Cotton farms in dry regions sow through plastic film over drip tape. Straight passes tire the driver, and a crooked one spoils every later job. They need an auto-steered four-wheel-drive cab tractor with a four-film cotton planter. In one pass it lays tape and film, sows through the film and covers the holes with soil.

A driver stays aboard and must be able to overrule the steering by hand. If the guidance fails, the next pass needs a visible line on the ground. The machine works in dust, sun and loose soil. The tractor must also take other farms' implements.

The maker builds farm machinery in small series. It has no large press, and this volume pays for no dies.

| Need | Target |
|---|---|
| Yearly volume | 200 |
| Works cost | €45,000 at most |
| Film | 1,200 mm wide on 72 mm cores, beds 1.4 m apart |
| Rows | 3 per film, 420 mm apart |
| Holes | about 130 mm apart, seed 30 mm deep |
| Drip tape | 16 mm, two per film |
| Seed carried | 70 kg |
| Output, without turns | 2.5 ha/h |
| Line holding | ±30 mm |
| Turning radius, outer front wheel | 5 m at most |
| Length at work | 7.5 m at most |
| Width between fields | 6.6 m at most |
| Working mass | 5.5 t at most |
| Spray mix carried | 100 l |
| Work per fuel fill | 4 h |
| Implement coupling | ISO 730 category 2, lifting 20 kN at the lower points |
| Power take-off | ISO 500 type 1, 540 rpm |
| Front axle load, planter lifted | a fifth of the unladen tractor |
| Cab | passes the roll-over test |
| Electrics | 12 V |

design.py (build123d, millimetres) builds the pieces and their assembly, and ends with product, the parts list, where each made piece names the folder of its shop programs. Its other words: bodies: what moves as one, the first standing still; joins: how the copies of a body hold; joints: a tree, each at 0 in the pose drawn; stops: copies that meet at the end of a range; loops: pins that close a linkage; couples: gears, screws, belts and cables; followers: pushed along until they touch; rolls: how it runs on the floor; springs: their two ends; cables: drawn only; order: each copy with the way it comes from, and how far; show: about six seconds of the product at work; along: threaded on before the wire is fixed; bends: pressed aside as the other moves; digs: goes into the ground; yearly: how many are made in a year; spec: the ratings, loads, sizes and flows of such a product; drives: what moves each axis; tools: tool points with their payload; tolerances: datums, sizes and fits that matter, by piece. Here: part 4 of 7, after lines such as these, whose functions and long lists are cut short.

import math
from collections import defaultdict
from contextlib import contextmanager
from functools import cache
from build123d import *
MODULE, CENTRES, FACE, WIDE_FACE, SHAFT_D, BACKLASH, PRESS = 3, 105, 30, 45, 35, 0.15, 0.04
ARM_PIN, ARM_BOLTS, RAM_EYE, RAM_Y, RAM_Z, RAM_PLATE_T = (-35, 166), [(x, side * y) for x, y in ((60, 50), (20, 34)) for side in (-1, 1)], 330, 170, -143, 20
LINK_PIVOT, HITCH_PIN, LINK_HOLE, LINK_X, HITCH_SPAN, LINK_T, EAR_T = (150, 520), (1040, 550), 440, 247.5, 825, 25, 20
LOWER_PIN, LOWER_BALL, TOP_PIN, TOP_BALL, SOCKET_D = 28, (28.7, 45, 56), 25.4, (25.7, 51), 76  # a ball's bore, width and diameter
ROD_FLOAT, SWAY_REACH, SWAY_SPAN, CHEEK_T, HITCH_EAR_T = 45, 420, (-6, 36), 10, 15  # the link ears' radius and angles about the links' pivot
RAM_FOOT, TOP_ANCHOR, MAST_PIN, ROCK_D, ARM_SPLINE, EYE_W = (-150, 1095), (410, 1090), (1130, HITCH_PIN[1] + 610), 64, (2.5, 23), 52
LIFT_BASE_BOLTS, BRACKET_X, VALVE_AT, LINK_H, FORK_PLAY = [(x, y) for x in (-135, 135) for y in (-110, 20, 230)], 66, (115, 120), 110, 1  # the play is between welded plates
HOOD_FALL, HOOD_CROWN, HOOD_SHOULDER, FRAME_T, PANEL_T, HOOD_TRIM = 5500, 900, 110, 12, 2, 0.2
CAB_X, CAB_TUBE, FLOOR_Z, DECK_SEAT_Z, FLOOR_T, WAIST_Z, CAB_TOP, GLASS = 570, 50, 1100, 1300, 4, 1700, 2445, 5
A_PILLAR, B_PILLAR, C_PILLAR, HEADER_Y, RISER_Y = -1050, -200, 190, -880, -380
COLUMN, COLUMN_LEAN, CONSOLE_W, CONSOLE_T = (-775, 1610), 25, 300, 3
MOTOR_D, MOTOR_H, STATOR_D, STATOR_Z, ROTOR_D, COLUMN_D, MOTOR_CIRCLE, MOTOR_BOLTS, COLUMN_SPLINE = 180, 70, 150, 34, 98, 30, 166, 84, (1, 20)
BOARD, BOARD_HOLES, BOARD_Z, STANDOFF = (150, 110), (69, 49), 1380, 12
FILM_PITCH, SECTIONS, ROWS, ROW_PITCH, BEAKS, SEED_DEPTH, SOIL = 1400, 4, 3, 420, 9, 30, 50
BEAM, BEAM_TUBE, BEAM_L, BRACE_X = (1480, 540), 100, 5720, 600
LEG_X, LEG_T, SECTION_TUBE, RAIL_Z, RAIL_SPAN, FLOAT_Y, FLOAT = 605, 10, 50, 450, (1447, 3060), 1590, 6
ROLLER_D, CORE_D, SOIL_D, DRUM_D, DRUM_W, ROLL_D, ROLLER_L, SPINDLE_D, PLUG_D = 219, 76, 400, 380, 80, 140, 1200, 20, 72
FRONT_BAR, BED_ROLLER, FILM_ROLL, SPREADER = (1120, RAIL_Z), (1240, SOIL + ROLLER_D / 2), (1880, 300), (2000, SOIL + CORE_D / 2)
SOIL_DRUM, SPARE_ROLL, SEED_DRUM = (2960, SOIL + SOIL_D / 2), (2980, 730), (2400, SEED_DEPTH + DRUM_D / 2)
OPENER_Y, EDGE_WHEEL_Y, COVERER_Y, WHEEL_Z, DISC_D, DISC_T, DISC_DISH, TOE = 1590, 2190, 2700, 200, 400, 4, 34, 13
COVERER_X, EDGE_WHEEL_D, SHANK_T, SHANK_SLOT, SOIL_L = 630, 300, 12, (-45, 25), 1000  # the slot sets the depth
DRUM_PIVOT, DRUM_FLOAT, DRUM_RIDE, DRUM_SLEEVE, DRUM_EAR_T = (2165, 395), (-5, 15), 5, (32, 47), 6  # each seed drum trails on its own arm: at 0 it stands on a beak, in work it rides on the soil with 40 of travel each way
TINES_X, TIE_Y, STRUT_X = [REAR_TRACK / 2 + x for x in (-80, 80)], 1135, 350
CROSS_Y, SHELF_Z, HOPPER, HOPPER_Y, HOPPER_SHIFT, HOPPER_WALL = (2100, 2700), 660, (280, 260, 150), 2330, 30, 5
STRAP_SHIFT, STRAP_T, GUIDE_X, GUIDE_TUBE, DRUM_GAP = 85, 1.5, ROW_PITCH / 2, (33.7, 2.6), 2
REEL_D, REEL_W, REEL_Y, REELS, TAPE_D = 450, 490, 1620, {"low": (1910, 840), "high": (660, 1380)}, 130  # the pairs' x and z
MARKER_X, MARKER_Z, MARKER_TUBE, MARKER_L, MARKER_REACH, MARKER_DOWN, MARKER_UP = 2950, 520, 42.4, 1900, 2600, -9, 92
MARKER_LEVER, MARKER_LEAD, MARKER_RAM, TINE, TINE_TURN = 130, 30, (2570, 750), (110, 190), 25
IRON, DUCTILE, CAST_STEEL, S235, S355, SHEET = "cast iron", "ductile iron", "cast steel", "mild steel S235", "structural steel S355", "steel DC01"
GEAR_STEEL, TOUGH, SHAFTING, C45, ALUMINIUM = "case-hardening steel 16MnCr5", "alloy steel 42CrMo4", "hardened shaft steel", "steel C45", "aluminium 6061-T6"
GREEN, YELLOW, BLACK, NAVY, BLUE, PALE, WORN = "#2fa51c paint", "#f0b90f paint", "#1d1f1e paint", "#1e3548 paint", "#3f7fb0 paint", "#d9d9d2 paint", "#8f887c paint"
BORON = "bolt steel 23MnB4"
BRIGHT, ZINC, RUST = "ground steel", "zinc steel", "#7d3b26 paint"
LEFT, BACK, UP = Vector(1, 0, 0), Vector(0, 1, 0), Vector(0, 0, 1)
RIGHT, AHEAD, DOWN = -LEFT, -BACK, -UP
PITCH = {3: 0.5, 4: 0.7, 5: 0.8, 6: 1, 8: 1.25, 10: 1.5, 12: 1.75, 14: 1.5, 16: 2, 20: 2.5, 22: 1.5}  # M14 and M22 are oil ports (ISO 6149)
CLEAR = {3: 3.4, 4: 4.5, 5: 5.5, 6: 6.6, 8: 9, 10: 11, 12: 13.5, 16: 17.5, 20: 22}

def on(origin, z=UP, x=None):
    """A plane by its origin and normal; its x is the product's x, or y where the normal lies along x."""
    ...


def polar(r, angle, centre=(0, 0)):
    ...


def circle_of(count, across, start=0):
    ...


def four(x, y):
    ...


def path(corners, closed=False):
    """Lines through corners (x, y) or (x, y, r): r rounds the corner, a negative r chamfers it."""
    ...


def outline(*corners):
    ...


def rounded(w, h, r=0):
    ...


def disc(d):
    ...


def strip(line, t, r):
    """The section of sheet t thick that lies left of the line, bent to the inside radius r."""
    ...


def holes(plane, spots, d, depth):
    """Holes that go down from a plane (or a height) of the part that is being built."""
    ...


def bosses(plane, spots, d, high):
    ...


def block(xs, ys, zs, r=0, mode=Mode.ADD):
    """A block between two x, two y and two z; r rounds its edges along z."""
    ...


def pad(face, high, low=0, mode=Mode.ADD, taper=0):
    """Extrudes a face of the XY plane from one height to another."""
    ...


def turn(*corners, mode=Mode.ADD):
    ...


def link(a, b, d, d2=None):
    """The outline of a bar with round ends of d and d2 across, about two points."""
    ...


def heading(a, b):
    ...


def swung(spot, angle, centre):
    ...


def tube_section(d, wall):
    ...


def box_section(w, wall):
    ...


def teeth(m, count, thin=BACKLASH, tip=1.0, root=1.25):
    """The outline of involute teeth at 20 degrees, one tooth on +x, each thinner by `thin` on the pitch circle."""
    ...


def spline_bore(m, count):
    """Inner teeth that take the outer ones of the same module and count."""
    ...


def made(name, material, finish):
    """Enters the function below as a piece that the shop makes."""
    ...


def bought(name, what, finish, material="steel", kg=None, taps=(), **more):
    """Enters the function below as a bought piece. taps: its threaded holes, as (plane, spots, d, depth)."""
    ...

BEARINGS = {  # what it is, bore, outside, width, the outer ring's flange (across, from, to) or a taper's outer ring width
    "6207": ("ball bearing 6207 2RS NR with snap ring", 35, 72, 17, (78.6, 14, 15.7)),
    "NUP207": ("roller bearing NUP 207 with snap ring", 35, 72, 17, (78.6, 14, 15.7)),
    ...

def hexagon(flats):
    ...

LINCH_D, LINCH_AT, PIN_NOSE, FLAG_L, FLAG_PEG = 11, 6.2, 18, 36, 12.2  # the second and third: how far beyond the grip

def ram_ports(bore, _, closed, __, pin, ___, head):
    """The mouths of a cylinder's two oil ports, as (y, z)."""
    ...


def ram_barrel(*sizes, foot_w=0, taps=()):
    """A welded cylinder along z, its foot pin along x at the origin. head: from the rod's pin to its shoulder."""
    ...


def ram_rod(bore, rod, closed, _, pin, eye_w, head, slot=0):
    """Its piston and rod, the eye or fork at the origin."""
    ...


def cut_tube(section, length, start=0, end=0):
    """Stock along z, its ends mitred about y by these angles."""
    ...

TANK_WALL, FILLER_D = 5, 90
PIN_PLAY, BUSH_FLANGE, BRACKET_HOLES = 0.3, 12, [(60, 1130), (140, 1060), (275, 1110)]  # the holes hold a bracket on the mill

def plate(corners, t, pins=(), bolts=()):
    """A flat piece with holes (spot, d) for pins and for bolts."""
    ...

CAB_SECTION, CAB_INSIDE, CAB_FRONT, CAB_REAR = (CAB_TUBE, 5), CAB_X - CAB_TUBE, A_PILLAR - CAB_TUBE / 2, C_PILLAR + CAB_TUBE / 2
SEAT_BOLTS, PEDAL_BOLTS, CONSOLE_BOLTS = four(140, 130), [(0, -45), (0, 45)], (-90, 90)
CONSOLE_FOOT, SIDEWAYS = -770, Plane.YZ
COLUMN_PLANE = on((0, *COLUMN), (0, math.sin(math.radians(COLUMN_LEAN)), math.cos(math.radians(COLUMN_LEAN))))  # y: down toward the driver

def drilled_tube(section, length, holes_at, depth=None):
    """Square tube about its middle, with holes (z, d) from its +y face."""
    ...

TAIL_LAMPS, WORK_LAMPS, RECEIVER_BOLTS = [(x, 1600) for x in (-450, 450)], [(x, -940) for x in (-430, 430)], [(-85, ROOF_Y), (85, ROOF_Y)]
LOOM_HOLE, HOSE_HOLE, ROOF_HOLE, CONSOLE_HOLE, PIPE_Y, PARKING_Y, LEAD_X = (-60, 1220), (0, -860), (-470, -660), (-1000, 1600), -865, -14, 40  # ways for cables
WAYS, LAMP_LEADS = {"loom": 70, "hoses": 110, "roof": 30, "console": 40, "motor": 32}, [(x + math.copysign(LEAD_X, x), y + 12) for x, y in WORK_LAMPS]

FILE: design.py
# ---------------------------------------------------------------- steering kit, z up the column from the console's top

CONSOLE_LINE = [(CAB_FRONT + 4, WAIST_Z + CAB_TUBE / 2), *((COLUMN[0] + run, COLUMN[1] - run * math.tan(math.radians(COLUMN_LEAN))) for run in ((COLUMN[1] - WAIST_Z - CAB_TUBE / 2) / math.tan(math.radians(COLUMN_LEAN)), 110)),
                (CONSOLE_FOOT, FLOOR_Z + FLOOR_T), (CONSOLE_FOOT + 45, FLOOR_Z + FLOOR_T)]
CONTROLS = {"Stop button": (105, -225), "Isolator": (45, -170), "Key switch": (105, -170), "Light switch": (45, -225), "Throttle knob": (-15, -225), "Front drive switch": (-70, -225), "PTO switch": (-120, -225)}  # the stop button lies clear of the wheel's rim
STOP_AT, ISOLATOR_AT, DISPLAY_BOLTS, MOTOR_LEAD = CONTROLS["Stop button"], CONTROLS["Isolator"], [(-120, -170), (-70, -170)], (0, -135)
SERVICE_AT, SERVICE_HOLE, SERVICE_RIM = (-958, 1400), (170, 200), 22  # the opening through which the board is changed
SERVICE_SCREWS = [(SERVICE_AT[0] + y, SERVICE_AT[1] + z) for y, z in four((SERVICE_HOLE[0] + SERVICE_RIM) / 2, 80)]


@made("Console", S235, BLACK)
def make_console():
    top = COLUMN_PLANE.offset(CONSOLE_T)
    with BuildPart() as console:
        extrude(SIDEWAYS * strip(CONSOLE_LINE, CONSOLE_T, 6), CONSOLE_W / 2, both=True)
        holes(top, [(0, 0), MOTOR_LEAD], WAYS["motor"], CONSOLE_T)
        holes(top, circle_of(4, MOTOR_BOLTS, 45) + DISPLAY_BOLTS, CLEAR[8], CONSOLE_T)
        holes(top, CONTROLS.values(), 22.3, CONSOLE_T)
        holes(CONSOLE_LINE[0][1] + CONSOLE_T, [(x, A_PILLAR) for x in CONSOLE_BOLTS], CLEAR[6], CONSOLE_T)
        holes(FLOOR_Z + FLOOR_T + CONSOLE_T, [(x, CONSOLE_FOOT + 24) for x in CONSOLE_BOLTS], CLEAR[8], CONSOLE_T)
    return console.part


@made("Console side", SHEET, BLACK)
def make_console_side():
    _, front, rear, foot, _ = CONSOLE_LINE
    edge = outline((CAB_FRONT + 2, foot[1] + 1), (foot[0] + 3, foot[1] + 1), (rear[0] + 3, rear[1] + 2, 8), (front[0] + 2, front[1] + 2), (front[0] + 2, WAIST_Z - 30), (CAB_FRONT + 2, WAIST_Z - 30))
    return plate((edge - Pos(*CONSOLE_HOLE) * disc(WAYS["console"]) - Pos(*SERVICE_AT) * rounded(*SERVICE_HOLE, 12)).face(), PANEL_T, bolts=[(spot, 6) for spot in SERVICE_SCREWS])


@made("Service cover", SHEET, BLACK)
def make_service_cover():
    return plate(Pos(*SERVICE_AT) * rounded(*(v + 2 * SERVICE_RIM for v in SERVICE_HOLE), 16), PANEL_T, bolts=[(spot, 6) for spot in SERVICE_SCREWS])


READER_SCREWS, LID_SCREWS, MOTOR_FLOOR, LID_T = [(46, -14), (46, 14)], circle_of(6, MOTOR_CIRCLE), 16, 18


@made("Motor housing", ALUMINIUM, "black anodised aluminium")
def make_motor_housing():
    with BuildPart() as housing:
        turn((48, 0), (MOTOR_D, 0, -2), (MOTOR_D, MOTOR_H, -1), (STATOR_D + 0.05, MOTOR_H, -1), (STATOR_D + 0.05, STATOR_Z), (STATOR_D - 4, STATOR_Z), (STATOR_D - 4, MOTOR_FLOOR), (55, MOTOR_FLOOR, -0.5), (55, MOTOR_FLOOR - 13), (48, MOTOR_FLOOR - 13))
        holes(MOTOR_FLOOR, circle_of(4, MOTOR_BOLTS, 45), CLEAR[8], MOTOR_FLOOR)
        holes(MOTOR_FLOOR, READER_SCREWS, 4, MOTOR_FLOOR)
        holes(MOTOR_H, LID_SCREWS, 6, 16)
        holes(on((0, -MOTOR_D / 2, MOTOR_FLOOR + 9), AHEAD), [(0, 0)], 16, 20)  # for the cables
    return housing.part


@made("Motor lid", ALUMINIUM, "black anodised aluminium")
def make_motor_lid():
    with BuildPart() as lid:
        turn((55, -2, -0.5), (STATOR_D, -2, -0.5), (STATOR_D, 0), (MOTOR_D, 0), (MOTOR_D, 6, -1), (150, 6), (80, LID_T), (36, LID_T), (36, 11), (55, 11))
        holes(6, LID_SCREWS, CLEAR[6], 6)
    return lid.part


WHEEL_SEAT = 130
COLUMN_TEETH = [(-30, -12), (WHEEL_SEAT + 4, WHEEL_SEAT + 28)]


@made("Column shaft", TOUGH, BRIGHT)
def make_column_shaft():
    (a, b), (_, d) = COLUMN_TEETH
    with BuildPart() as shaft:
        turn((0, a), (17.4, a), (17.4, b + 4), (COLUMN_D, b + 4, -1), (COLUMN_D, WHEEL_SEAT, -1), (17.4, WHEEL_SEAT), (17.4, d), (0, d))
        for low, high in COLUMN_TEETH:
            pad(teeth(*COLUMN_SPLINE), high, low)
        holes(d, [(0, 0)], 8, 24)
    return shaft.part


@made("Rotor hub", C45, BRIGHT)
def make_rotor_hub():
    low, high = STATOR_Z - 2, STATOR_Z + 27
    with BuildPart() as hub:
        turn((COLUMN_D - PRESS, low - 3, -1), (ROTOR_D + 6, low - 3), (ROTOR_D + 6, low), (ROTOR_D - 0.04, low), (ROTOR_D - 0.04, high, -1), (44, high), (40, MOTOR_H - 2), (COLUMN_D - PRESS, MOTOR_H - 2, -1))
    return hub.part


MOTOR = "frameless torque motor 150 x 25, bore 98, wound for 12 V, 9 N m, 100 rpm, Hall sensors"


@bought("Motor stator", MOTOR, "copper", "laminated silicon steel", 1.6)
def make_motor_stator():
    with BuildPart() as stator:
        turn((118, -7.5, -2), (144, -7.5, -2), (144, 0), (STATOR_D, 0), (STATOR_D, 25), (144, 25), (144, 32.5, -2), (118, 32.5, -2), (118, 25), (116, 25), (116, 0), (118, 0))
    return stator.part


@bought("Motor rotor", MOTOR, "nickel", kg=0.6)
def make_motor_rotor():
    with BuildPart() as rotor:
        pad(disc(114.8) - disc(ROTOR_D), 27, -2)
    return rotor.part


ENCODER = "magnetic encoder ring and reader 51, bore 30, 20480 steps, 5 V"


@bought("Encoder ring", ENCODER, "blackened steel")
def make_encoder_ring():
    with BuildPart() as ring:
        turn((COLUMN_D - 0.012, 0), (37, 0), (37, 1), (51, 1), (51, 11), (37, 11), (37, STATOR_Z - 5 - MOTOR_FLOOR), (COLUMN_D - 0.012, STATOR_Z - 5 - MOTOR_FLOOR))
    return ring.part


@bought("Encoder reader", ENCODER, "zinc", "zinc")
def make_encoder_reader():
    with BuildPart() as reader:
        block((26, 51), (-17.5, 17.5), (0, 10), 2)
        holes(10, READER_SCREWS, CLEAR[4], 10)
    return reader.part


ORBITROL, ORBITROL_TAPS = "hydrostatic steering unit 100 cm3, open centre, 140 bar", [(0, circle_of(4, MOTOR_BOLTS, 45), 8, 18)]


@bought("Steering unit", ORBITROL, BLACK, IRON, 6, ORBITROL_TAPS)
def make_steering_unit():
    with BuildPart() as unit:
        block((-43, 43), (-43, 43), (-90, 0), 8)
        pad(disc(84), -135, -90)
        turn((0, 0), (33, 0), (33, -7.8), (36.2, -7.8), (36.2, -60.2), (0, -60.2), mode=Mode.SUBTRACT)
        holes(*ORBITROL_TAPS[0])
    return unit.part


@bought("Steering spool", ORBITROL, BRIGHT)
def make_steering_spool():
    with BuildPart() as spool:
        pad(disc(36), -60, -8)
        pad(spline_bore(*COLUMN_SPLINE), COLUMN_TEETH[0][0] + CONSOLE_T - 0.5, -8, Mode.SUBTRACT)
    return spool.part


@bought("Steering wheel", "steering wheel 400 with splined hub", "black plastic", "PA6", 1.8)
def make_steering_wheel():
    with BuildPart() as wheel:
        turn((340, 35, 14), (400, 35, 14), (400, 65, 14), (340, 65, 14))
        turn((0, 0), (56, 0), (72, 34), (0, 34))
        for angle in (30, 150, 270):
            extrude(Rot(0, 0, angle) * Plane.XZ.location * outline((24, 12), (180, 44), (180, 56), (24, 28)), 16, both=True)
        pad(spline_bore(*COLUMN_SPLINE), 28.5, mode=Mode.SUBTRACT)
        holes(34, [(0, 0)], CLEAR[8], 6)
    return wheel.part


@made("Steering board", "FR4", "green")
def make_steering_board():
    with BuildPart() as board:
        pad(rounded(*BOARD), 1.6)
        holes(1.6, four(*BOARD_HOLES), 4.3, 1.6)
    return board.part


@bought("Board spacer", f"aluminium spacer 8 x {STANDOFF} for M4", "aluminium", "aluminium")
def make_board_spacer():
    with BuildPart() as spacer:
        pad(disc(8) - disc(4.3), STANDOFF)
    return spacer.part


def panel_switch(*head):
    with BuildPart() as switch:
        turn((0, -47), (21, -47), (21, -13), (22, -13), (22, 0), (29.5, 0), (29.5, 11, 1), *head)
    return switch.part


PANEL_THREAD = [{"male": True, "d": 22, "pitch": 1.5, "from": [0, 0, -13], "to": [0, 0, 0]}]


@bought("Stop button", "emergency stop button 22 mm, 40 mm head, twist release, 2 NC, 10 A", "red plastic", "PA6", threads=PANEL_THREAD)
def make_stop_button():
    return panel_switch((18, 11), (18, 20), (40, 20), (40, 39, 9), (0, 39))


@bought("Isolator", "rotary isolator switch 22 mm, 12 V 40 A", "black plastic", "PA6", threads=PANEL_THREAD)
def make_isolator():
    return panel_switch((20, 11), (18, 28, 3), (0, 28))


@bought("Key switch", "key switch 22 mm, off, run and start, 12 V 10 A", "chrome", "zinc", threads=PANEL_THREAD)
def make_key_switch():
    return panel_switch((20, 11), (20, 16, 1), (0, 16))


@bought("Light switch", "rotary switch 22 mm, off and on, 12 V 10 A", "black plastic", "PA6", threads=PANEL_THREAD)
def make_light_switch():
    return panel_switch((20, 11), (18, 24, 3), (0, 24))


@bought("Drive switch", "rotary switch 22 mm with lock-out ring, off and on, 12 V 10 A", "yellow plastic", "PA6", threads=PANEL_THREAD)
def make_drive_switch():  # one for the front drive, one for the power take-off
    return panel_switch((24, 11), (22, 26, 3), (0, 26))


@bought("Throttle knob", "hand throttle potentiometer 22 mm with friction knob, 5 V", "#e06a10 plastic", "PA6", threads=PANEL_THREAD)
def make_throttle_knob():
    return panel_switch((26, 11), (24, 30, 3), (0, 30))


@bought("Panel nut", "fixing ring M22 x 1.5", "grey plastic", "PA6", threads=[{"male": False, "d": 22, "pitch": 1.5, "from": [0, 0, 0], "to": [0, 0, 6]}])
def make_panel_nut():
    with BuildPart() as nut:
        pad(hexagon(27) - disc(22), 6)
    return nut.part


@bought("Display", "guidance computer with 10.1 inch screen, 4G, CAN, 12 V 15 W, on its arm", "#16181a plastic", "PC-ABS", 1.9)
def make_display():
    with BuildPart() as display:
        block((-135, -55), (-190, -150), (0, 6), 8)
        extrude(on((0, -160, 0), AHEAD) * outline((-103, 6), (-87, 6), (-87, 50), (-250, 120), (-256, 104), (-103, 40)), 20)
        extrude(on((-340, -175, 130), (0, 1, 0.4)) * rounded(270, 180, 14), 30)
        holes(6, DISPLAY_BOLTS, CLEAR[8], 6)
    return display.part


@bought("Receiver", "RTK GNSS receiver with antenna, inertial sensor and 410-470 MHz radio, CAN, 12 V 5 W", "white plastic", "ASA", 1.2)
def make_receiver():  # it looks up through the plastic roof
    with BuildPart() as receiver:
        turn((0, 0), (200, 0), (200, 6), (150, 6), (146, 50, 20), (60, 72, 80), (0, 72))
        holes(6, [(x, 0) for x, _ in RECEIVER_BOLTS], CLEAR[8], 6)
    return receiver.part


@bought("Angle sensor", "gyro wheel angle sensor, CAN, IP67, 12 V 0.5 W", "#303234 paint", "aluminium")
def make_angle_sensor():
    x, y = ARM_BOLTS[1]
    with BuildPart() as sensor:
        block((x - 14, x + 14), (-y - 13, y + 13), (0, 5), 6)
        block((x - 30, x + 14), (-15, 15), (5, 28), 5)
        holes(5, ARM_BOLTS[:2], CLEAR[12], 5)
    return sensor.part


@bought("Fuse box", "sealed fuse box 12 V, 30 A, 20 A and 2 x 15 A, with run, start and lamp relays", "black plastic", "PA6")
def make_fuse_box():
    with BuildPart() as fuses:
        block((-25, 25), (-20, 40), (0, 4), 5)
        block((-25, 25), (10, 40), (4, 50), 5)
        holes(4, [(0, -5)], CLEAR[10], 4)
    return fuses.part


# ---------------------------------------------------------------- planter frame; plates are (y, z) with z across

BEAM_TOP, BEAM_FRONT, BEAM_REAR = BEAM[1] + BEAM_TUBE / 2, BEAM[0] - BEAM_TUBE / 2, BEAM[0] + BEAM_TUBE / 2
SECTION, RAIL_X, CHEEK_X, MAST_X = (SECTION_TUBE, 2.5), LEG_X + LEG_T + SECTION_TUBE / 2, LEG_X - FORK_PLAY, (TOP_BALL[1] + FORK_PLAY) / 2
FLOAT_PIN, RAIL_TOP, RAIL_UNDER = (FLOAT_Y, RAIL_Z), RAIL_Z + SECTION_TUBE / 2, RAIL_Z - SECTION_TUBE / 2
FLOAT_STOP = polar(SECTION_TUBE / 2 + 10, FLOAT - 90, polar(120, 180 + FLOAT, FLOAT_PIN))  # the rail's nose comes down on it
FLOAT_DROP = heading((0, 0), (FLOAT_Y - RAIL_SPAN[0], SECTION_TUBE / 2)) - math.degrees(math.asin((BEAM[1] - BEAM_TUBE / 2 - RAIL_Z) / math.hypot(FLOAT_Y - RAIL_SPAN[0], SECTION_TUBE / 2)))


@made("Beam", S355, NAVY)
def make_beam():
    return drilled_tube((BEAM_TUBE, 5), BEAM_L, [])


@made("Hitch ear", S355, NAVY)
def make_hitch_ear():
    y, z = HITCH_PIN
    return plate([(y - 40, z - 40, 36), (BEAM_FRONT, BEAM_TOP - BEAM_TUBE + 2), (BEAM_FRONT, BEAM_TOP), (BEAM_REAR - 15, BEAM_TOP), (BEAM_REAR - 15, BEAM_TOP + 25), (BEAM_FRONT - 30, BEAM_TOP + 45, 60), (y - 40, z + 40, 36)], HITCH_EAR_T, [(HITCH_PIN, LOWER_PIN), ((y + FLAG_L, z), FLAG_PEG)])


TIE_TOP, TIE_L = HITCH_PIN[1] + SECTION_TUBE / 2, HITCH_SPAN - FORK_PLAY - 2 * HITCH_EAR_T
STRUT_RUN = STRUT_X - MAST_X - LEG_T
STRUT_L = STRUT_RUN * math.sqrt(2)


@made("Mast plate", S355, NAVY)
def make_mast_plate():  # the struts ahead and the braces behind take the top link's moment, its foot only the pull
    (y, z), chin = MAST_PIN, TIE_TOP + STRUT_RUN - 60
    edge = outline((BEAM_FRONT - 20, BEAM_TOP), (BEAM_REAR, BEAM_TOP), (BEAM_REAR - 10, z + 38, 30), (y - 38, z + 38, 34), (y - 38, chin, 20), (y + 45, chin, 40))
    window = outline((BEAM_FRONT - 10, BEAM_TOP + 130, 20), (BEAM_FRONT - 10, z - 50, 30), (y + 65, z - 50, 30), (y + 65, chin + 90, 30))
    return plate((edge - window).face(), LEG_T, [(MAST_PIN, TOP_PIN), ((y, z - FLAG_L), FLAG_PEG)])


@made("Mast strut", S235, NAVY)
def make_mast_strut():
    return cut_tube(box_section(*SECTION), STRUT_L, 45, -45)


@made("Headstock tie", S235, NAVY)
def make_headstock_tie():
    return drilled_tube((SECTION_TUBE, 4), TIE_L, [])


@bought("Track tine", "spring tine 32 x 10 with share and clamp for a 50 mm bar", WORN, "spring steel")
def make_track_tine():  # about the front bar; it breaks up a wheel track, which the roller then levels with the bed
    h, tip = SECTION_TUBE / 2, -RAIL_Z
    with BuildPart() as tine:
        pad(strip([(h, h), (h, -h), (-h, -h), (-h, h)], 6, 5), 20, -20)
        pad(strip([(h - 8, -h - 5), (-110, -h - 5), (-110, -140), (-45, -210), (-45, -350), (-130, tip + 12)], 10, 35), 16, -16)
        pad(outline((-80, tip + 78), (-68, tip + 70), (-116, tip + 8), (-142, tip)), 25, -25)
    return tine.part


BRACE_L = (BRACE_X - MAST_X - LEG_T) * math.sqrt(2)


@made("Mast brace", S235, NAVY)
def make_mast_brace():
    return cut_tube(box_section(*SECTION), BRACE_L, 45, -45)


@made("Cheek", S355, "#1f3f78 paint")
def make_cheek():
    (y, z), under = BED_ROLLER, BEAM_TOP - BEAM_TUBE
    with BuildPart() as cheek:
        add(plate([(FRONT_BAR[0] - 35, RAIL_Z + 35, 10), (FRONT_BAR[0] - 35, RAIL_Z - 35, 10), (y - 30, z - 30, 24), (y + 30, z - 30, 24), (y + 110, RAIL_Z - 80, 60), (FLOAT_STOP[0] + 26, RAIL_Z - 70, 20), (1535, RAIL_Z - 32, 20), (FLOAT_Y + 34, RAIL_Z - 32, 26),
                   (FLOAT_Y + 34, under, 26), (BEAM_FRONT, under), (BEAM_FRONT, BEAM_TOP - 10), (BEAM_FRONT - 30, BEAM_TOP - 10, 10), (1300, RAIL_Z + 35, 60)], LEG_T, [(BED_ROLLER, SPINDLE_D), (FLOAT_PIN, 20)]))
        holes(LEG_T, [FLOAT_STOP], 20, LEG_T)
    return cheek.part


@made("Float stop", S355, "#1f3f78 paint")
def make_float_stop():
    with BuildPart() as stop:
        pad(disc(20), LEG_T + SECTION_TUBE)
    return stop.part


TAPE_GUIDE = [(BEAM_REAR + GUIDE_TUBE[0] / 2, BEAM_TOP), (BEAM_REAR + GUIDE_TUBE[0] / 2, SOIL + 30, 100), (BEAM_REAR + 200, SOIL + 30)]


@made("Tape guide", S235, NAVY)
def make_tape_guide():  # it lays a reel's tape between two rows, ahead of the film
    with BuildPart() as guide:
        sweep(on((*TAPE_GUIDE[0], 0), BACK) * tube_section(*GUIDE_TUBE), path(TAPE_GUIDE))
    return guide.part


@made("Front bar", S235, "#3d6a78 paint")
def make_front_bar():
    return drilled_tube(SECTION, 2 * CHEEK_X, [])


def hooked(edge, spot):
    """An outline with a slot that leads in from the front and then down: an axle drops into it with its roll, and can't jump out."""
    (y, z), w = spot, SPINDLE_D + 0.6
    return (edge - link((y, z + 0.3), (y, z + 32), w) - link((y, z + 32), (y - 80, z + 44), w)).face()


def reel_post(z):
    edge = outline((BEAM_FRONT + 15, BEAM_TOP), (BEAM_REAR - 8, BEAM_TOP), (REEL_Y + 38, z - 10, 20), (REEL_Y + 38, z + 66, 30), (REEL_Y - 38, z + 66, 10), (REEL_Y - 38, z - 10, 30))
    return plate(hooked(edge, (REEL_Y, z)), LEG_T)


@made("Low reel post", S235, NAVY)
def make_low_reel_post():
    return reel_post(REELS["low"][1])


@made("High reel post", S235, "#7a5a3a paint")
def make_high_reel_post():
    return reel_post(REELS["high"][1])


REEL_RAIL, REAR_RAIL, LIGHT_SECTION = (1574, 1110), (2970, 550), (30, 2)


@made("Light rail", S235, "#e0d2a8 paint")
def make_light_rail():  # ties the high reel posts, and the rear legs
    return drilled_tube(LIGHT_SECTION, 2 * LEG_X, [])


# ---------------------------------------------------------------- rollers and reels, about z from their middle

COLLAR_X, COLLAR_W, PLUG_BOSS, PLUG_FLOAT = LEG_X + LEG_T + 0.1, 15, 4.4, 0.4  # a plug has 0.6 to the leg and its float to the roll, which leaves the roll 2 of end play


@made("Roller axle", SHAFTING, BRIGHT)
def make_roller_axle():
    with BuildPart() as axle:
        pad(disc(SPINDLE_D), COLLAR_X + COLLAR_W + 2, -COLLAR_X - COLLAR_W - 2)
    return axle.part


@bought("Axle collar", f"clamp collar {SPINDLE_D} x 40 x {COLLAR_W} with its screw", ZINC)
def make_axle_collar():  # its slit and screw aren't drawn
    with BuildPart() as collar:
        turn((SPINDLE_D, 0), (40, 0, -1), (40, COLLAR_W, -1), (SPINDLE_D, COLLAR_W))
    return collar.part


@made("End plug", "acetal (POM)", "black plastic")
def make_end_plug():  # the floating plain bearing of every roller and reel: it goes in by hand, and the legs shut it in
    with BuildPart() as plug:
        turn((SPINDLE_D + 0.3, -20, -1), (PLUG_D - 0.4, -20, -1), (PLUG_D - 0.4, PLUG_FLOAT), (CORE_D, PLUG_FLOAT), (CORE_D, PLUG_FLOAT + 2), (40, PLUG_FLOAT + 2), (36, PLUG_BOSS), (SPINDLE_D + 0.3, PLUG_BOSS, -1))
    return plug.part


def round_tube(d, wall, length):
    with BuildPart() as tube:
        pad(tube_section(d, wall), length / 2, -length / 2)
    return tube.part


@made("Bed roller", S235, "#b4ab98 paint")
def make_bed_roller():
    return round_tube(ROLLER_D, 3, ROLLER_L - 2 * FORK_PLAY)


@made("Roller ring", S235, "#4a3526 paint")
def make_roller_ring():  # presses the groove that the drip tape is laid in
    return plate(disc(ROLLER_D + 40) - disc(ROLLER_D), 15)


@made("Roller end", S235, "#b4ab98 paint")
def make_roller_end():
    return plate(disc(ROLLER_D - 6) - disc(PLUG_D), 6)


@made("Spreading roller", S235, WORN)
def make_spreading_roller():
    return round_tube(CORE_D, (CORE_D - PLUG_D) / 2, ROLLER_L)


@bought("Film roll", "roll of mulch film 1200 x 0.01 on a 72 mm core", "#f2f1ee plastic", "LDPE", 11)
def make_film_roll():
    return round_tube(ROLL_D, (ROLL_D - PLUG_D) / 2, ROLLER_L)


CORE_L = LEG_X - 2 * PLUG_BOSS - 0.6


@made("Reel core", S235, PALE)
def make_reel_core():
    return round_tube(CORE_D, (CORE_D - PLUG_D) / 2, CORE_L)


REEL_TOOLING = circle_of(3, 120, 30)  # for the screws that hold a flange while its edges are broken


@made("Reel flange", SHEET, "#eab23a paint")
def make_reel_flange():
    return plate((disc(REEL_D) - disc(CORE_D + PIN_PLAY) - [Pos(*spot) * disc(92) for spot in circle_of(6, 290)]).face(), 2, bolts=[(spot, 5) for spot in REEL_TOOLING])


REEL_HUB, REEL_SCREW = (98, 26), 16


@made("Reel hub", S235, "#eab23a paint")
def make_reel_hub():  # one flange slides off with it, for a new coil
    d, length = REEL_HUB
    with BuildPart() as hub:
        turn((CORE_D + PIN_PLAY, 0, -0.5), (d, 0), (d, length, -1), (CORE_D + PIN_PLAY, length, -0.5))
        holes(on((d / 2, 0, REEL_SCREW), LEFT), [(0, 0)], 8, (d - CORE_D) / 2 + 1)
    return hub.part


@bought("Drip tape", "coil of drip tape 16 mm", "#161616 plastic", "LDPE", 3)
def make_drip_tape():
    return round_tube(TAPE_D, (TAPE_D - CORE_D - 0.4) / 2, REEL_W - 4.4)


SOIL_T, SOIL_SLOT, SOIL_SLOTS, VANE_TILT, VANES_X = 1.5, 50, 6, 25, (200, 395)
SLOT_SPANS = (32, 52, 32)  # degrees; the outer rows' slots let a part of the soil go on to the middle one


@made("Soil drum", SHEET, "#a9adb5 paint")
def make_soil_drum():  # it drops soil on each row through a ring of slots
    with BuildPart() as drum:
        edges = [-SOIL_L / 2, *((row - 1) * ROW_PITCH + side * SOIL_SLOT / 2 for row in range(ROWS) for side in (-1, 1)), SOIL_L / 2]
        bands = [Solid.extrude(Pos(0, 0, a) * tube_section(SOIL_D, SOIL_T), (0, 0, b - a)) for a, b in zip(edges[::2], edges[1::2])]
        walls = [(Plane.XZ * Pos((SOIL_D - SOIL_T) / 2, (row - 1) * ROW_PITCH) * rounded(SOIL_T, SOIL_SLOT), 360 / SOIL_SLOTS - slot) for row, slot in enumerate(SLOT_SPANS)]
        bridges = [Solid.revolve(wall.rotate(Axis.Z, k * 360 / SOIL_SLOTS - span / 2), span, Axis.Z) for wall, span in walls for k in range(SOIL_SLOTS)]
        add(bands + bridges, clean=False)
    return drum.part


@made("Drum spider", S235, WORN)
def make_drum_spider():  # the covering discs throw soil in between its spokes
    ring = disc(SOIL_D - 2 * SOIL_T - 36) - disc(PLUG_D + 36) - [Rot(0, 0, 60 * k) * rounded(SOIL_D, 18) for k in (0, 1, 2)]
    return plate((disc(SOIL_D - 2 * SOIL_T) - disc(PLUG_D) - ring.faces()).face(), 5)


@made("Drum vane", SHEET, WORN)
def make_drum_vane():
    r = SOIL_D / 2 - SOIL_T
    edge = Face(Wire([Edge.make_ellipse(r - 0.1, r / math.cos(math.radians(VANE_TILT)) - 0.6)]))
    with BuildPart() as vane:
        pad(edge & Pos(r, 0) * rounded(200, 2 * r + 50), 1, -1)
    return vane.part


# ---------------------------------------------------------------- sections

@made("Section rail", S355, "#6f7468 paint")
def make_section_rail():
    length = RAIL_SPAN[1] - RAIL_SPAN[0]
    return drilled_tube(SECTION, length, [(FLOAT_Y - RAIL_SPAN[0] - length / 2, 20 + PIN_PLAY)])


@made("Section cross tube", S235, NAVY)
def make_section_cross_tube():
    return drilled_tube(SECTION, 2 * (LEG_X + LEG_T), [])


@made("Film leg", S235, NAVY)
def make_film_leg():
    (y, z), (y2, z2) = FILM_ROLL, SPREADER
    edge = outline((y - 38, RAIL_TOP - 5), (y - 38, z - 24, 30), (y2 - 14, z2 - 24, 14), (y2 + 24, z2 - 24, 20), (y2 + 24, z2 + 20, 20), (y + 46, z + 20, 40), (y + 50, RAIL_TOP - 5))
    return plate(hooked(edge, FILM_ROLL), LEG_T, [(SPREADER, SPINDLE_D)])


@made("Rear leg", S235, "#6c6a78 paint")
def make_rear_leg():
    return plate(hooked(link(SOIL_DRUM, (SPARE_ROLL[0], SPARE_ROLL[1] + 30), 64, 76), SPARE_ROLL), LEG_T, [(SOIL_DRUM, SPINDLE_D)])


ROWS_X = [(row - 1) * ROW_PITCH for row in range(ROWS)]
STRAPS_X = [x + HOPPER_SHIFT + STRAP_SHIFT for x in ROWS_X]
HOPPER_RAILS = [(HOPPER_Y + side * 115, SHELF_Z - 15) for side in (1, -1)]


@made("Hopper post", S235, NAVY)
def make_hopper_post():
    half = [(35, RAIL_UNDER + 5, 0), (35, SHELF_Z - 80, 30), (135, SHELF_Z - 35, 8), (135, SHELF_Z, 4)]
    return plate([(HOPPER_Y + y, *rest) for y, *rest in half] + [(HOPPER_Y - y, *rest) for y, *rest in half[::-1]], LEG_T)


@made("Hopper rail", S235, "#e0d2a8 paint")
def make_hopper_rail():
    return drilled_tube(LIGHT_SECTION, 2 * LEG_X, [(x, CLEAR[6]) for x in STRAPS_X])


@made("Hopper strap", SHEET, NAVY)
def make_hopper_strap():
    half, high, rail = HOPPER[1] / 2, HOPPER[2], LIGHT_SECTION[0]
    with BuildPart() as strap:
        pad(strip([(-half, -rail), (-half, high), (half, high), (half, -rail)], STRAP_T, 10), 12, -12)
        holes(on((half + STRAP_T, -rail / 2, 0), LEFT), [(0, 0)], CLEAR[6], 2 * (half + STRAP_T))
    return strap.part


SPOUT = (28, 110)  # bore, and how far below the hopper's shoulder


@cache
def hopper_body(wall=0):
    (w, length, h), lean = HOPPER, wall * math.sqrt(2) - wall
    with BuildPart() as body:
        pad(rounded(w - 2 * wall, length - 2 * wall, 24 - wall), h - wall, wall)
        fillet(body.edges().filter_by(Axis.Z, reverse=True), 10 - wall)
        turn((0, wall - SPOUT[1]), (40 - 2 * wall, wall - SPOUT[1]), (40 - 2 * wall, lean - 94), (199 - 2 * wall, lean - 14.5), (199 - 2 * wall, 20), (0, 20))
        if wall:
            fillet(body.edges(Select.NEW), wall)
    return body.part


@made("Hopper", "HDPE", "#e8dc96 plastic")
def make_hopper():  # 10 litres of seed
    with BuildPart() as hopper:
        add(hopper_body())
        add(hopper_body(HOPPER_WALL), mode=Mode.SUBTRACT)
        holes(HOPPER[2], [(0, 0)], FILLER_D, HOPPER_WALL)
        holes(HOPPER_WALL - SPOUT[1], [(0, 0)], SPOUT[0], HOPPER_WALL)
    return hopper.part


@made("Shank", S355, NAVY)
def make_shank():  # about a disc's spindle
    low, high = SHANK_SLOT
    edge = outline((-32, low - 30, 28), (32, low - 30, 28), (34, RAIL_UNDER - WHEEL_Z), (-34, RAIL_UNDER - WHEEL_Z))
    return plate((edge - link((0, low), (0, high), 20.5)).face(), SHANK_T)


WHEEL_BEARING, SPACERS, DISC_BOLTS = BEARINGS["3204"], {"Short spacer": 16, "Drum spacer": 25, "Long spacer": 110}, circle_of(4, 74, 45)
HUB_FACE = WHEEL_BEARING[3] + 2


def bearing_hub(*outside):
    """z from the bearing's inner face away from the shank. Its spigot centres a disc or a drum's back."""
    _, _, bore, w, _ = WHEEL_BEARING
    turn((bore - PRESS, 0, -0.5), *outside, (54, HUB_FACE), (54, w + 7, -0.5), (41, w + 7), (41, w), (bore - PRESS, w))


@made("Wheel hub", S235, BLACK)
def make_wheel_hub():
    with BuildPart() as hub:
        bearing_hub((66, 0, -1), (66, HUB_FACE))
    return hub.part


@made("Disc hub", S235, BLACK)
def make_disc_hub():
    with BuildPart() as hub:
        bearing_hub((62, 0, -1), (62, HUB_FACE - 8), (92, HUB_FACE - 8, -1), (92, HUB_FACE, -1))
        holes(HUB_FACE, DISC_BOLTS, 8, 8)
    return hub.part


def spindle_spacer(length):
    with BuildPart() as spacer:
        pad(tube_section(32, 5.5), length)
    return spacer.part


@made("Short spacer", S235, ZINC)
def make_short_spacer():
    return spindle_spacer(SPACERS["Short spacer"])


@made("Drum spacer", S235, ZINC)
def make_drum_spacer():
    return spindle_spacer(SPACERS["Drum spacer"])


@made("Long spacer", S235, ZINC)
def make_long_spacer():
    return spindle_spacer(SPACERS["Long spacer"])


DISC_LINE = [(27, 0), (55, 0), (130, 10), (DISC_D / 2 - 1.4, DISC_DISH)]  # its hollow side, (radius, z)


@made("Soil disc", BORON, WORN)
def make_soil_disc():  # of hardened boron steel, bolted on so that a worn one can be changed
    with BuildPart() as blade:
        revolve(Plane.XZ * strip(DISC_LINE[::-1], DISC_T, 150), Axis.Z)
        turn((DISC_D - 2.8, DISC_DISH), (DISC_D - 42.8, DISC_DISH - 20), (DISC_D + 20, DISC_DISH - 20), (DISC_D + 20, DISC_DISH), mode=Mode.SUBTRACT)  # bevel
        holes(0, DISC_BOLTS, CLEAR[8], DISC_T)
    return blade.part


@bought("Edge wheel", "rubber press wheel 300 x 50 on a dished steel centre, 47 bore", "#33312e paint", kg=2.5)
def make_edge_wheel():  # z as for the hub
    w, d = WHEEL_BEARING[3], EDGE_WHEEL_D
    with BuildPart() as wheel:
        turn((47, 0), (62, 0), (62, 8), (200, -17), (210, -40), (d, -40, -8), (d, 10, -8), (210, 10), (200, -13), (62, 12), (62, w + 4), (41, w + 4), (41, w), (47, w))
    return wheel.part


# The seed drums, with z toward their covers; going ahead they turn anticlockwise
DRUM_T, BEAK_W, BEAK_SPAN, CHANNEL_H = 3, 24, (-3.5, 2), 11  # a beak's width, and its window in degrees
BEAK_ANGLES, COVER_Z = [(k + 0.5) * 360 / BEAKS for k in range(BEAKS)], DRUM_W / 2 + DRUM_GAP
BACK_Z = COVER_Z - SPACERS["Drum spacer"] - HUB_FACE
METER_T, METER_BORE, METER_BOLTS, CELL, CELL_D = 3, 274, circle_of(3, 328, BEAK_ANGLES[0] + 15), (151, -22.5), 9
SEED_CHANNEL, RIB_T = [(186, -9), (156, -9), (156, -27), (146, -27), (146, 5), (186, 5)], 2.5  # from a window inward, and back to its cell
SEED_RIB = SEED_CHANNEL + [(x + dx * RIB_T, y + dy * RIB_T) for (x, y), (dx, dy) in zip(SEED_CHANNEL, ((0, -1), (1, -1), (1, -1), (-1, -1), (-1, 1), (0, 1)))][::-1]


@made("Seed drum", SHEET, "#56504a paint")
def make_seed_drum():
    with BuildPart() as drum:
        add(round_tube(DRUM_D, DRUM_T, DRUM_W))
        for angle in BEAK_ANGLES:
            revolve(Rot(0, 0, angle + BEAK_SPAN[0]) * Plane.XZ.location * Pos(DRUM_D / 2, 0) * rounded(20, CHANNEL_H), Axis.Z, BEAK_SPAN[1] - BEAK_SPAN[0], mode=Mode.SUBTRACT)
    return drum.part

@made("Drum back", S235, "#7c2a30 paint")
def make_drum_back():
    return plate(disc(DRUM_D - 2 * DRUM_T) - disc(54), DRUM_T, bolts=[(spot, 8) for spot in METER_BOLTS])


@made("Seed ring", "PA6", "white plastic")
def make_seed_ring():
    """The seed meter, on the drum's back. It shuts the windows off from the heap. At the bottom one or two seeds slip into each cell from the side;
    on the way down they slide ahead along its channel, and out into the beak. They needn't fall inward, which the drum's speed would prevent. A ring with other cells sets another rate."""
    top = CHANNEL_H + METER_T
    with BuildPart() as rib:
        pad(outline(*SEED_RIB), CHANNEL_H)
        draft(rib.faces().filter_by(Plane.XY, reverse=True), Plane.XY.offset(CHANNEL_H), -1)
    with BuildPart() as ring:
        pad(disc(DRUM_D - 2 * DRUM_T - 0.6) - disc(METER_BORE), top, CHANNEL_H)
        turn((METER_BORE + 0.4, 0), (METER_BORE + 5.6, 0), (METER_BORE + 6, CHANNEL_H), (METER_BORE, CHANNEL_H))
        add([Rot(0, 0, angle) * rib.part for angle in BEAK_ANGLES])
        add([Pos(*spot) * Solid.make_cone(7.3, 7.5, CHANNEL_H) for spot in METER_BOLTS])
        holes(top, METER_BOLTS, CLEAR[8], top)
        holes(top, [swung(CELL, angle, (0, 0)) for angle in BEAK_ANGLES], CELL_D - 0.2, METER_T)
    return ring.part


SEED_INLET, SPOUT_L, DRAIN, DRAIN_D, COVER_T = (45, -85), 70, (-20, -155), 40, 5  # the heap chokes the low inlet, and stays under the axle


@made("Drum cover", S355, NAVY)
def make_drum_cover():  # it stands still, and is the drum's arm: its nose meets the cross tube from below, its horn from behind
    (y, z), h = SEED_INLET, SECTION_TUBE / 2
    nose = [swung(spot, -DRUM_FLOAT[0], DRUM_PIVOT) for spot in ((CROSS_Y[0] - 10, RAIL_UNDER - 30), (CROSS_Y[0] - 10, RAIL_UNDER), (CROSS_Y[0] + h + 2, RAIL_UNDER))]
    horn = [swung(spot, -DRUM_FLOAT[1], DRUM_PIVOT) for spot in ((CROSS_Y[0] + h, RAIL_UNDER + 6), (CROSS_Y[0] + h, RAIL_TOP - 12), (CROSS_Y[0] + h + 30, RAIL_TOP - 8))]
    arm = Pos(-SEED_DRUM[0], -SEED_DRUM[1]) * (outline((SEED_DRUM[0] - 150, SEED_DRUM[1] + 50), *nose, *horn, (SEED_DRUM[0] - 80, SEED_DRUM[1] + 150)) - Pos(*DRUM_PIVOT) * disc(DRUM_SLEEVE[0]))
    return plate((disc(DRUM_D - 6) + arm - link((y, z - 5), (y, z + 5), SPOUT[0]) - Pos(*DRAIN) * disc(DRAIN_D)).face(), COVER_T, bolts=[((0, 0), 20)])


@made("Seed spout", S235, NAVY)
def make_seed_spout():
    return cut_tube(tube_section(*GUIDE_TUBE), SPOUT_L, 45)


@bought("Drain plug", f"rubber blanking plug for a {DRAIN_D} mm hole in {COVER_T} mm plate", "black rubber", "rubber EPDM")
def make_drain_plug():  # pulled out to empty hopper and drum
    d, t = DRAIN_D, COVER_T
    with BuildPart() as plug:
        turn((0, 3), (d + 10, 3, -1), (d + 10, 0), (d, 0), (d, -t), (d + 1.2, -t), (d - 1, -t - 3), (d - 5, -t - 3), (d - 5, 0), (0, 0))
    return plug.part


@made("Drum sleeve", S235, NAVY)
def make_drum_sleeve():
    d, length = DRUM_SLEEVE
    with BuildPart() as sleeve:
        turn((20.2, 0, -1), (d, 0, -0.5), (d, length, -0.5), (20.2, length, -1))
    return sleeve.part


@made("Drum ear", S235, NAVY)
def make_drum_ear():
    (y, z), face = DRUM_PIVOT, CROSS_Y[0] + SECTION_TUBE / 2
    return plate([(face, RAIL_TOP - 5), (face, RAIL_UNDER), (CROSS_Y[0] - 15, RAIL_UNDER), (y - 8, z - 30, 20), (y + 34, z - 16, 20), (face + 20, RAIL_TOP - 5, 10)], DRUM_EAR_T, [(DRUM_PIVOT, 20)])


BEAK, JAW_PIN, JAW_SWING = "weld-on duckbill with sprung jaw", (DRUM_D / 2 + 7, 14), 35


@bought("Beak", BEAK, "steel")
def make_beak():  # about the drum's axis, pointing along x; +y trails
    r, h = DRUM_D / 2, BEAK_W / 2
    with BuildPart() as beak:
        pad(outline((r - 6, -12), (r + SEED_DEPTH, -12), (r + SEED_DEPTH - 2, -8), (r + 12, 22), (r - 6, 22)) - disc(DRUM_D), h, -h)
        block((r - 8, r + 40), (-10, 30), (2 - h, h - 2), mode=Mode.SUBTRACT)
        bosses(-h + 1, [JAW_PIN], 4, BEAK_W - 2)
    return beak.part


@bought("Beak jaw", BEAK, "blackened steel")
def make_beak_jaw():  # its tail trails the tip by 16 degrees: the soil opens it when the tip is 22 deep, and it shuts in the air
    u, v = JAW_PIN
    with BuildPart() as jaw:
        pad(outline((u + 22, v - 24), (u + 4.5, v), (u + 20, v + 36), (u + 17, v + 37), (u - 4.5, v + 2), (u - 4.5, v - 2), (u + 18, v - 24)) - Pos(u, v) * disc(4.1), BEAK_W / 2 - 2.2, 2.2 - BEAK_W / 2)
    return jaw.part


# ---------------------------------------------------------------- markers, drawn as (x, z) with z along the tractor

MARKER_PIN = (MARKER_X, MARKER_Z)
MARKER_CLOSED, MARKER_OPEN = (math.dist(MARKER_RAM, polar(MARKER_LEVER, angle + MARKER_LEAD, MARKER_PIN)) for angle in (MARKER_UP, MARKER_DOWN))
MARKER_START, EXTENSION_D, OVERLAP = 22, 33.7, 200
EXTENSION = [(MARKER_L - OVERLAP, 0), (MARKER_REACH, 0, 100), (MARKER_REACH + TINE[0], TINE[1])]


@made("Marker bracket", S235, "#1f3f78 paint")
def make_marker_bracket():
    return plate([(2720, BEAM[1] - 40), (2720, BEAM[1] + 40), (MARKER_X + 36, MARKER_Z + 50, 34), (MARKER_X + 36, MARKER_Z - 36, 34)], LEG_T, [(MARKER_PIN, 25)])


@made("Marker post", S235, PALE)
def make_marker_post():
    return plate([(2720, BEAM[1] - 40), (2770, 1040, 10), (2830, 1040, 10), (2880, MARKER_Z + 100, 60), (MARKER_X + 36, MARKER_Z + 40, 34), (MARKER_X + 36, MARKER_Z - 36, 34)], LEG_T, [(MARKER_PIN, 25)])


@made("Marker ear", S235, NAVY)
def make_marker_ear():
    x, z = MARKER_RAM
    return plate([(x - 40, BEAM_TOP), (x + 60, BEAM_TOP), (x + 17, z - 40, 40), (x + 19, z + 24, 18), (x - 26, z + 24, 22)], 8, [(MARKER_RAM, 20)])


@made("Marker sleeve", S235, BLUE)
def make_marker_sleeve():
    half = BEAM_TUBE / 2 - FORK_PLAY
    with BuildPart() as sleeve:
        turn((25.2, -half, -1), (40, -half, -1), (40, half, -1), (25.2, half, -1))
    return sleeve.part


@made("Marker lever", S355, BLUE)
def make_marker_lever():  # about the pivot, x along the arm
    x, y = polar(MARKER_LEVER, MARKER_LEAD)
    return plate(outline((-34, -34, 32), (260, -14, 8), (260, 14, 8), (x + 20, y + 26, 24), (x - 20, y + 24, 20), (-34, 26, 30)) - disc(40), 8, [((x, y), 20)])


@made("Marker arm", S355, BLUE)
def make_marker_arm():
    with BuildPart() as arm:
        pad(tube_section(MARKER_TUBE, 4), MARKER_L, MARKER_START)
        holes(on((MARKER_TUBE / 2, 0, MARKER_L - OVERLAP / 2), LEFT), [(0, 0)], CLEAR[12], MARKER_TUBE)
    return arm.part


@made("Marker tine", S355, BLUE)
def make_marker_tine():  # it scratches the groove that the next pass follows
    with BuildPart() as tine:
        sweep(on((*EXTENSION[0], 0), LEFT) * tube_section(EXTENSION_D, 2.6), path(EXTENSION))
        holes(EXTENSION_D / 2, [(MARKER_L - OVERLAP / 2, 0)], CLEAR[12], EXTENSION_D)
    return tine.part


MARKER_CYLINDER, MARKER_SIZES = f"hydraulic cylinder 40/25 x {MARKER_OPEN - MARKER_CLOSED:.0f}, 190 bar", (40, 25, MARKER_CLOSED, MARKER_OPEN - MARKER_CLOSED, 20, MARKER_TUBE - 0.6, 36)


MARKER_TAPS, RESTRICTOR_H = [(on((0, y, z), BACK), [(0, 0)], 14, 10) for y, z in ram_ports(*MARKER_SIZES)], 24


@bought("Marker barrel", MARKER_CYLINDER, BLACK, taps=MARKER_TAPS)
def make_marker_barrel():
    return ram_barrel(*MARKER_SIZES, taps=MARKER_TAPS)


@bought("Restrictor", "hose adaptor M14 x 1.5 with a 0.7 mm orifice", ZINC, threads=[{"male": True, "d": 14, "pitch": PITCH[14], "from": [0, 0, -9], "to": [0, 0, 0]}])
def make_restrictor():  # one in each port: they pass 2.4 l/min, so a stroke takes 4 s
    with BuildPart() as adaptor:
        turn((6, -9), (14, -9), (14, RESTRICTOR_H), (6, RESTRICTOR_H), (6, 2), (0.7, 2), (0.7, 0), (6, 0))
        pad(hexagon(19) - disc(12), 10)
    return adaptor.part


@bought("Marker piston", MARKER_CYLINDER, "chrome")
def make_marker_piston():
    return ram_rod(*MARKER_SIZES)


# ---------------------------------------------------------------- the plan of assembly: places, bodies, joins and order in one pass

PLACES, BODIES = defaultdict(list), defaultdict(list, chassis=[])
JOINS, JOINTS, COUPLES, LOOPS, FOLLOWERS, STOPS, SPRINGS, DRIVES, WHEELS, DIGS, BENDS, ORDER = [], [], [], [], [], [], [], [], [], [], [], [[]]
SIDES = {"left": 1, "right": -1}
OVER = Rot(180, 0, 0)


def xyz(v):
    return [round(c, 4) + 0.0 for c in v]


def axis_of(place):
    return Plane(place).z_dir


def point(place, *local):
    return xyz((place * Pos(*local)).position)


def join(kind, copy, *others):
    JOINS.extend([copy, other, kind] for other in others)


def enter(name, place, body="chassis", **joins):
    """One more copy of a piece. joins: kind of join = the copy or copies that it is joined to."""
    PLACES[name].append(place)
    copy = f"{name}-{len(PLACES[name])}"
    BODIES[body].append(copy)
    for kind, others in joins.items():
        join(kind, copy, *([others] if isinstance(others, str) else others or []))
    return copy


def step(copies, way, travel):
    """way: where they come from, a list of moves from their place outward, or how they are laid in place."""
    how = {"in_place": way} if isinstance(way, str) else {"path": [xyz(v) for v in way]} if isinstance(way, list) else {"from": xyz(way), "travel": travel}
    ORDER[-1].append({"put": copies, **(how if ORDER[-1] else {})})
    return copies


def put(name, place, body="chassis", way=None, travel=300, **joins):
    """A copy that comes in a step of its own, along its z unless another way is given."""
    return step([enter(name, place, body, **joins)], way or axis_of(place), travel)[0]


def put_all(name, places, body="chassis", way=None, travel=300, **joins):
    return step([enter(name, place, body, **joins) for place in places], way or axis_of(places[0]), travel)


@contextmanager
def group(name, way, travel=1000):
    """What is put inside is built aside, and then comes as one."""
    ORDER.append([])
    yield
    steps = ORDER.pop()
    ORDER[-1].append({"group": name, "steps": steps})
    step(["@" + name], way, travel)
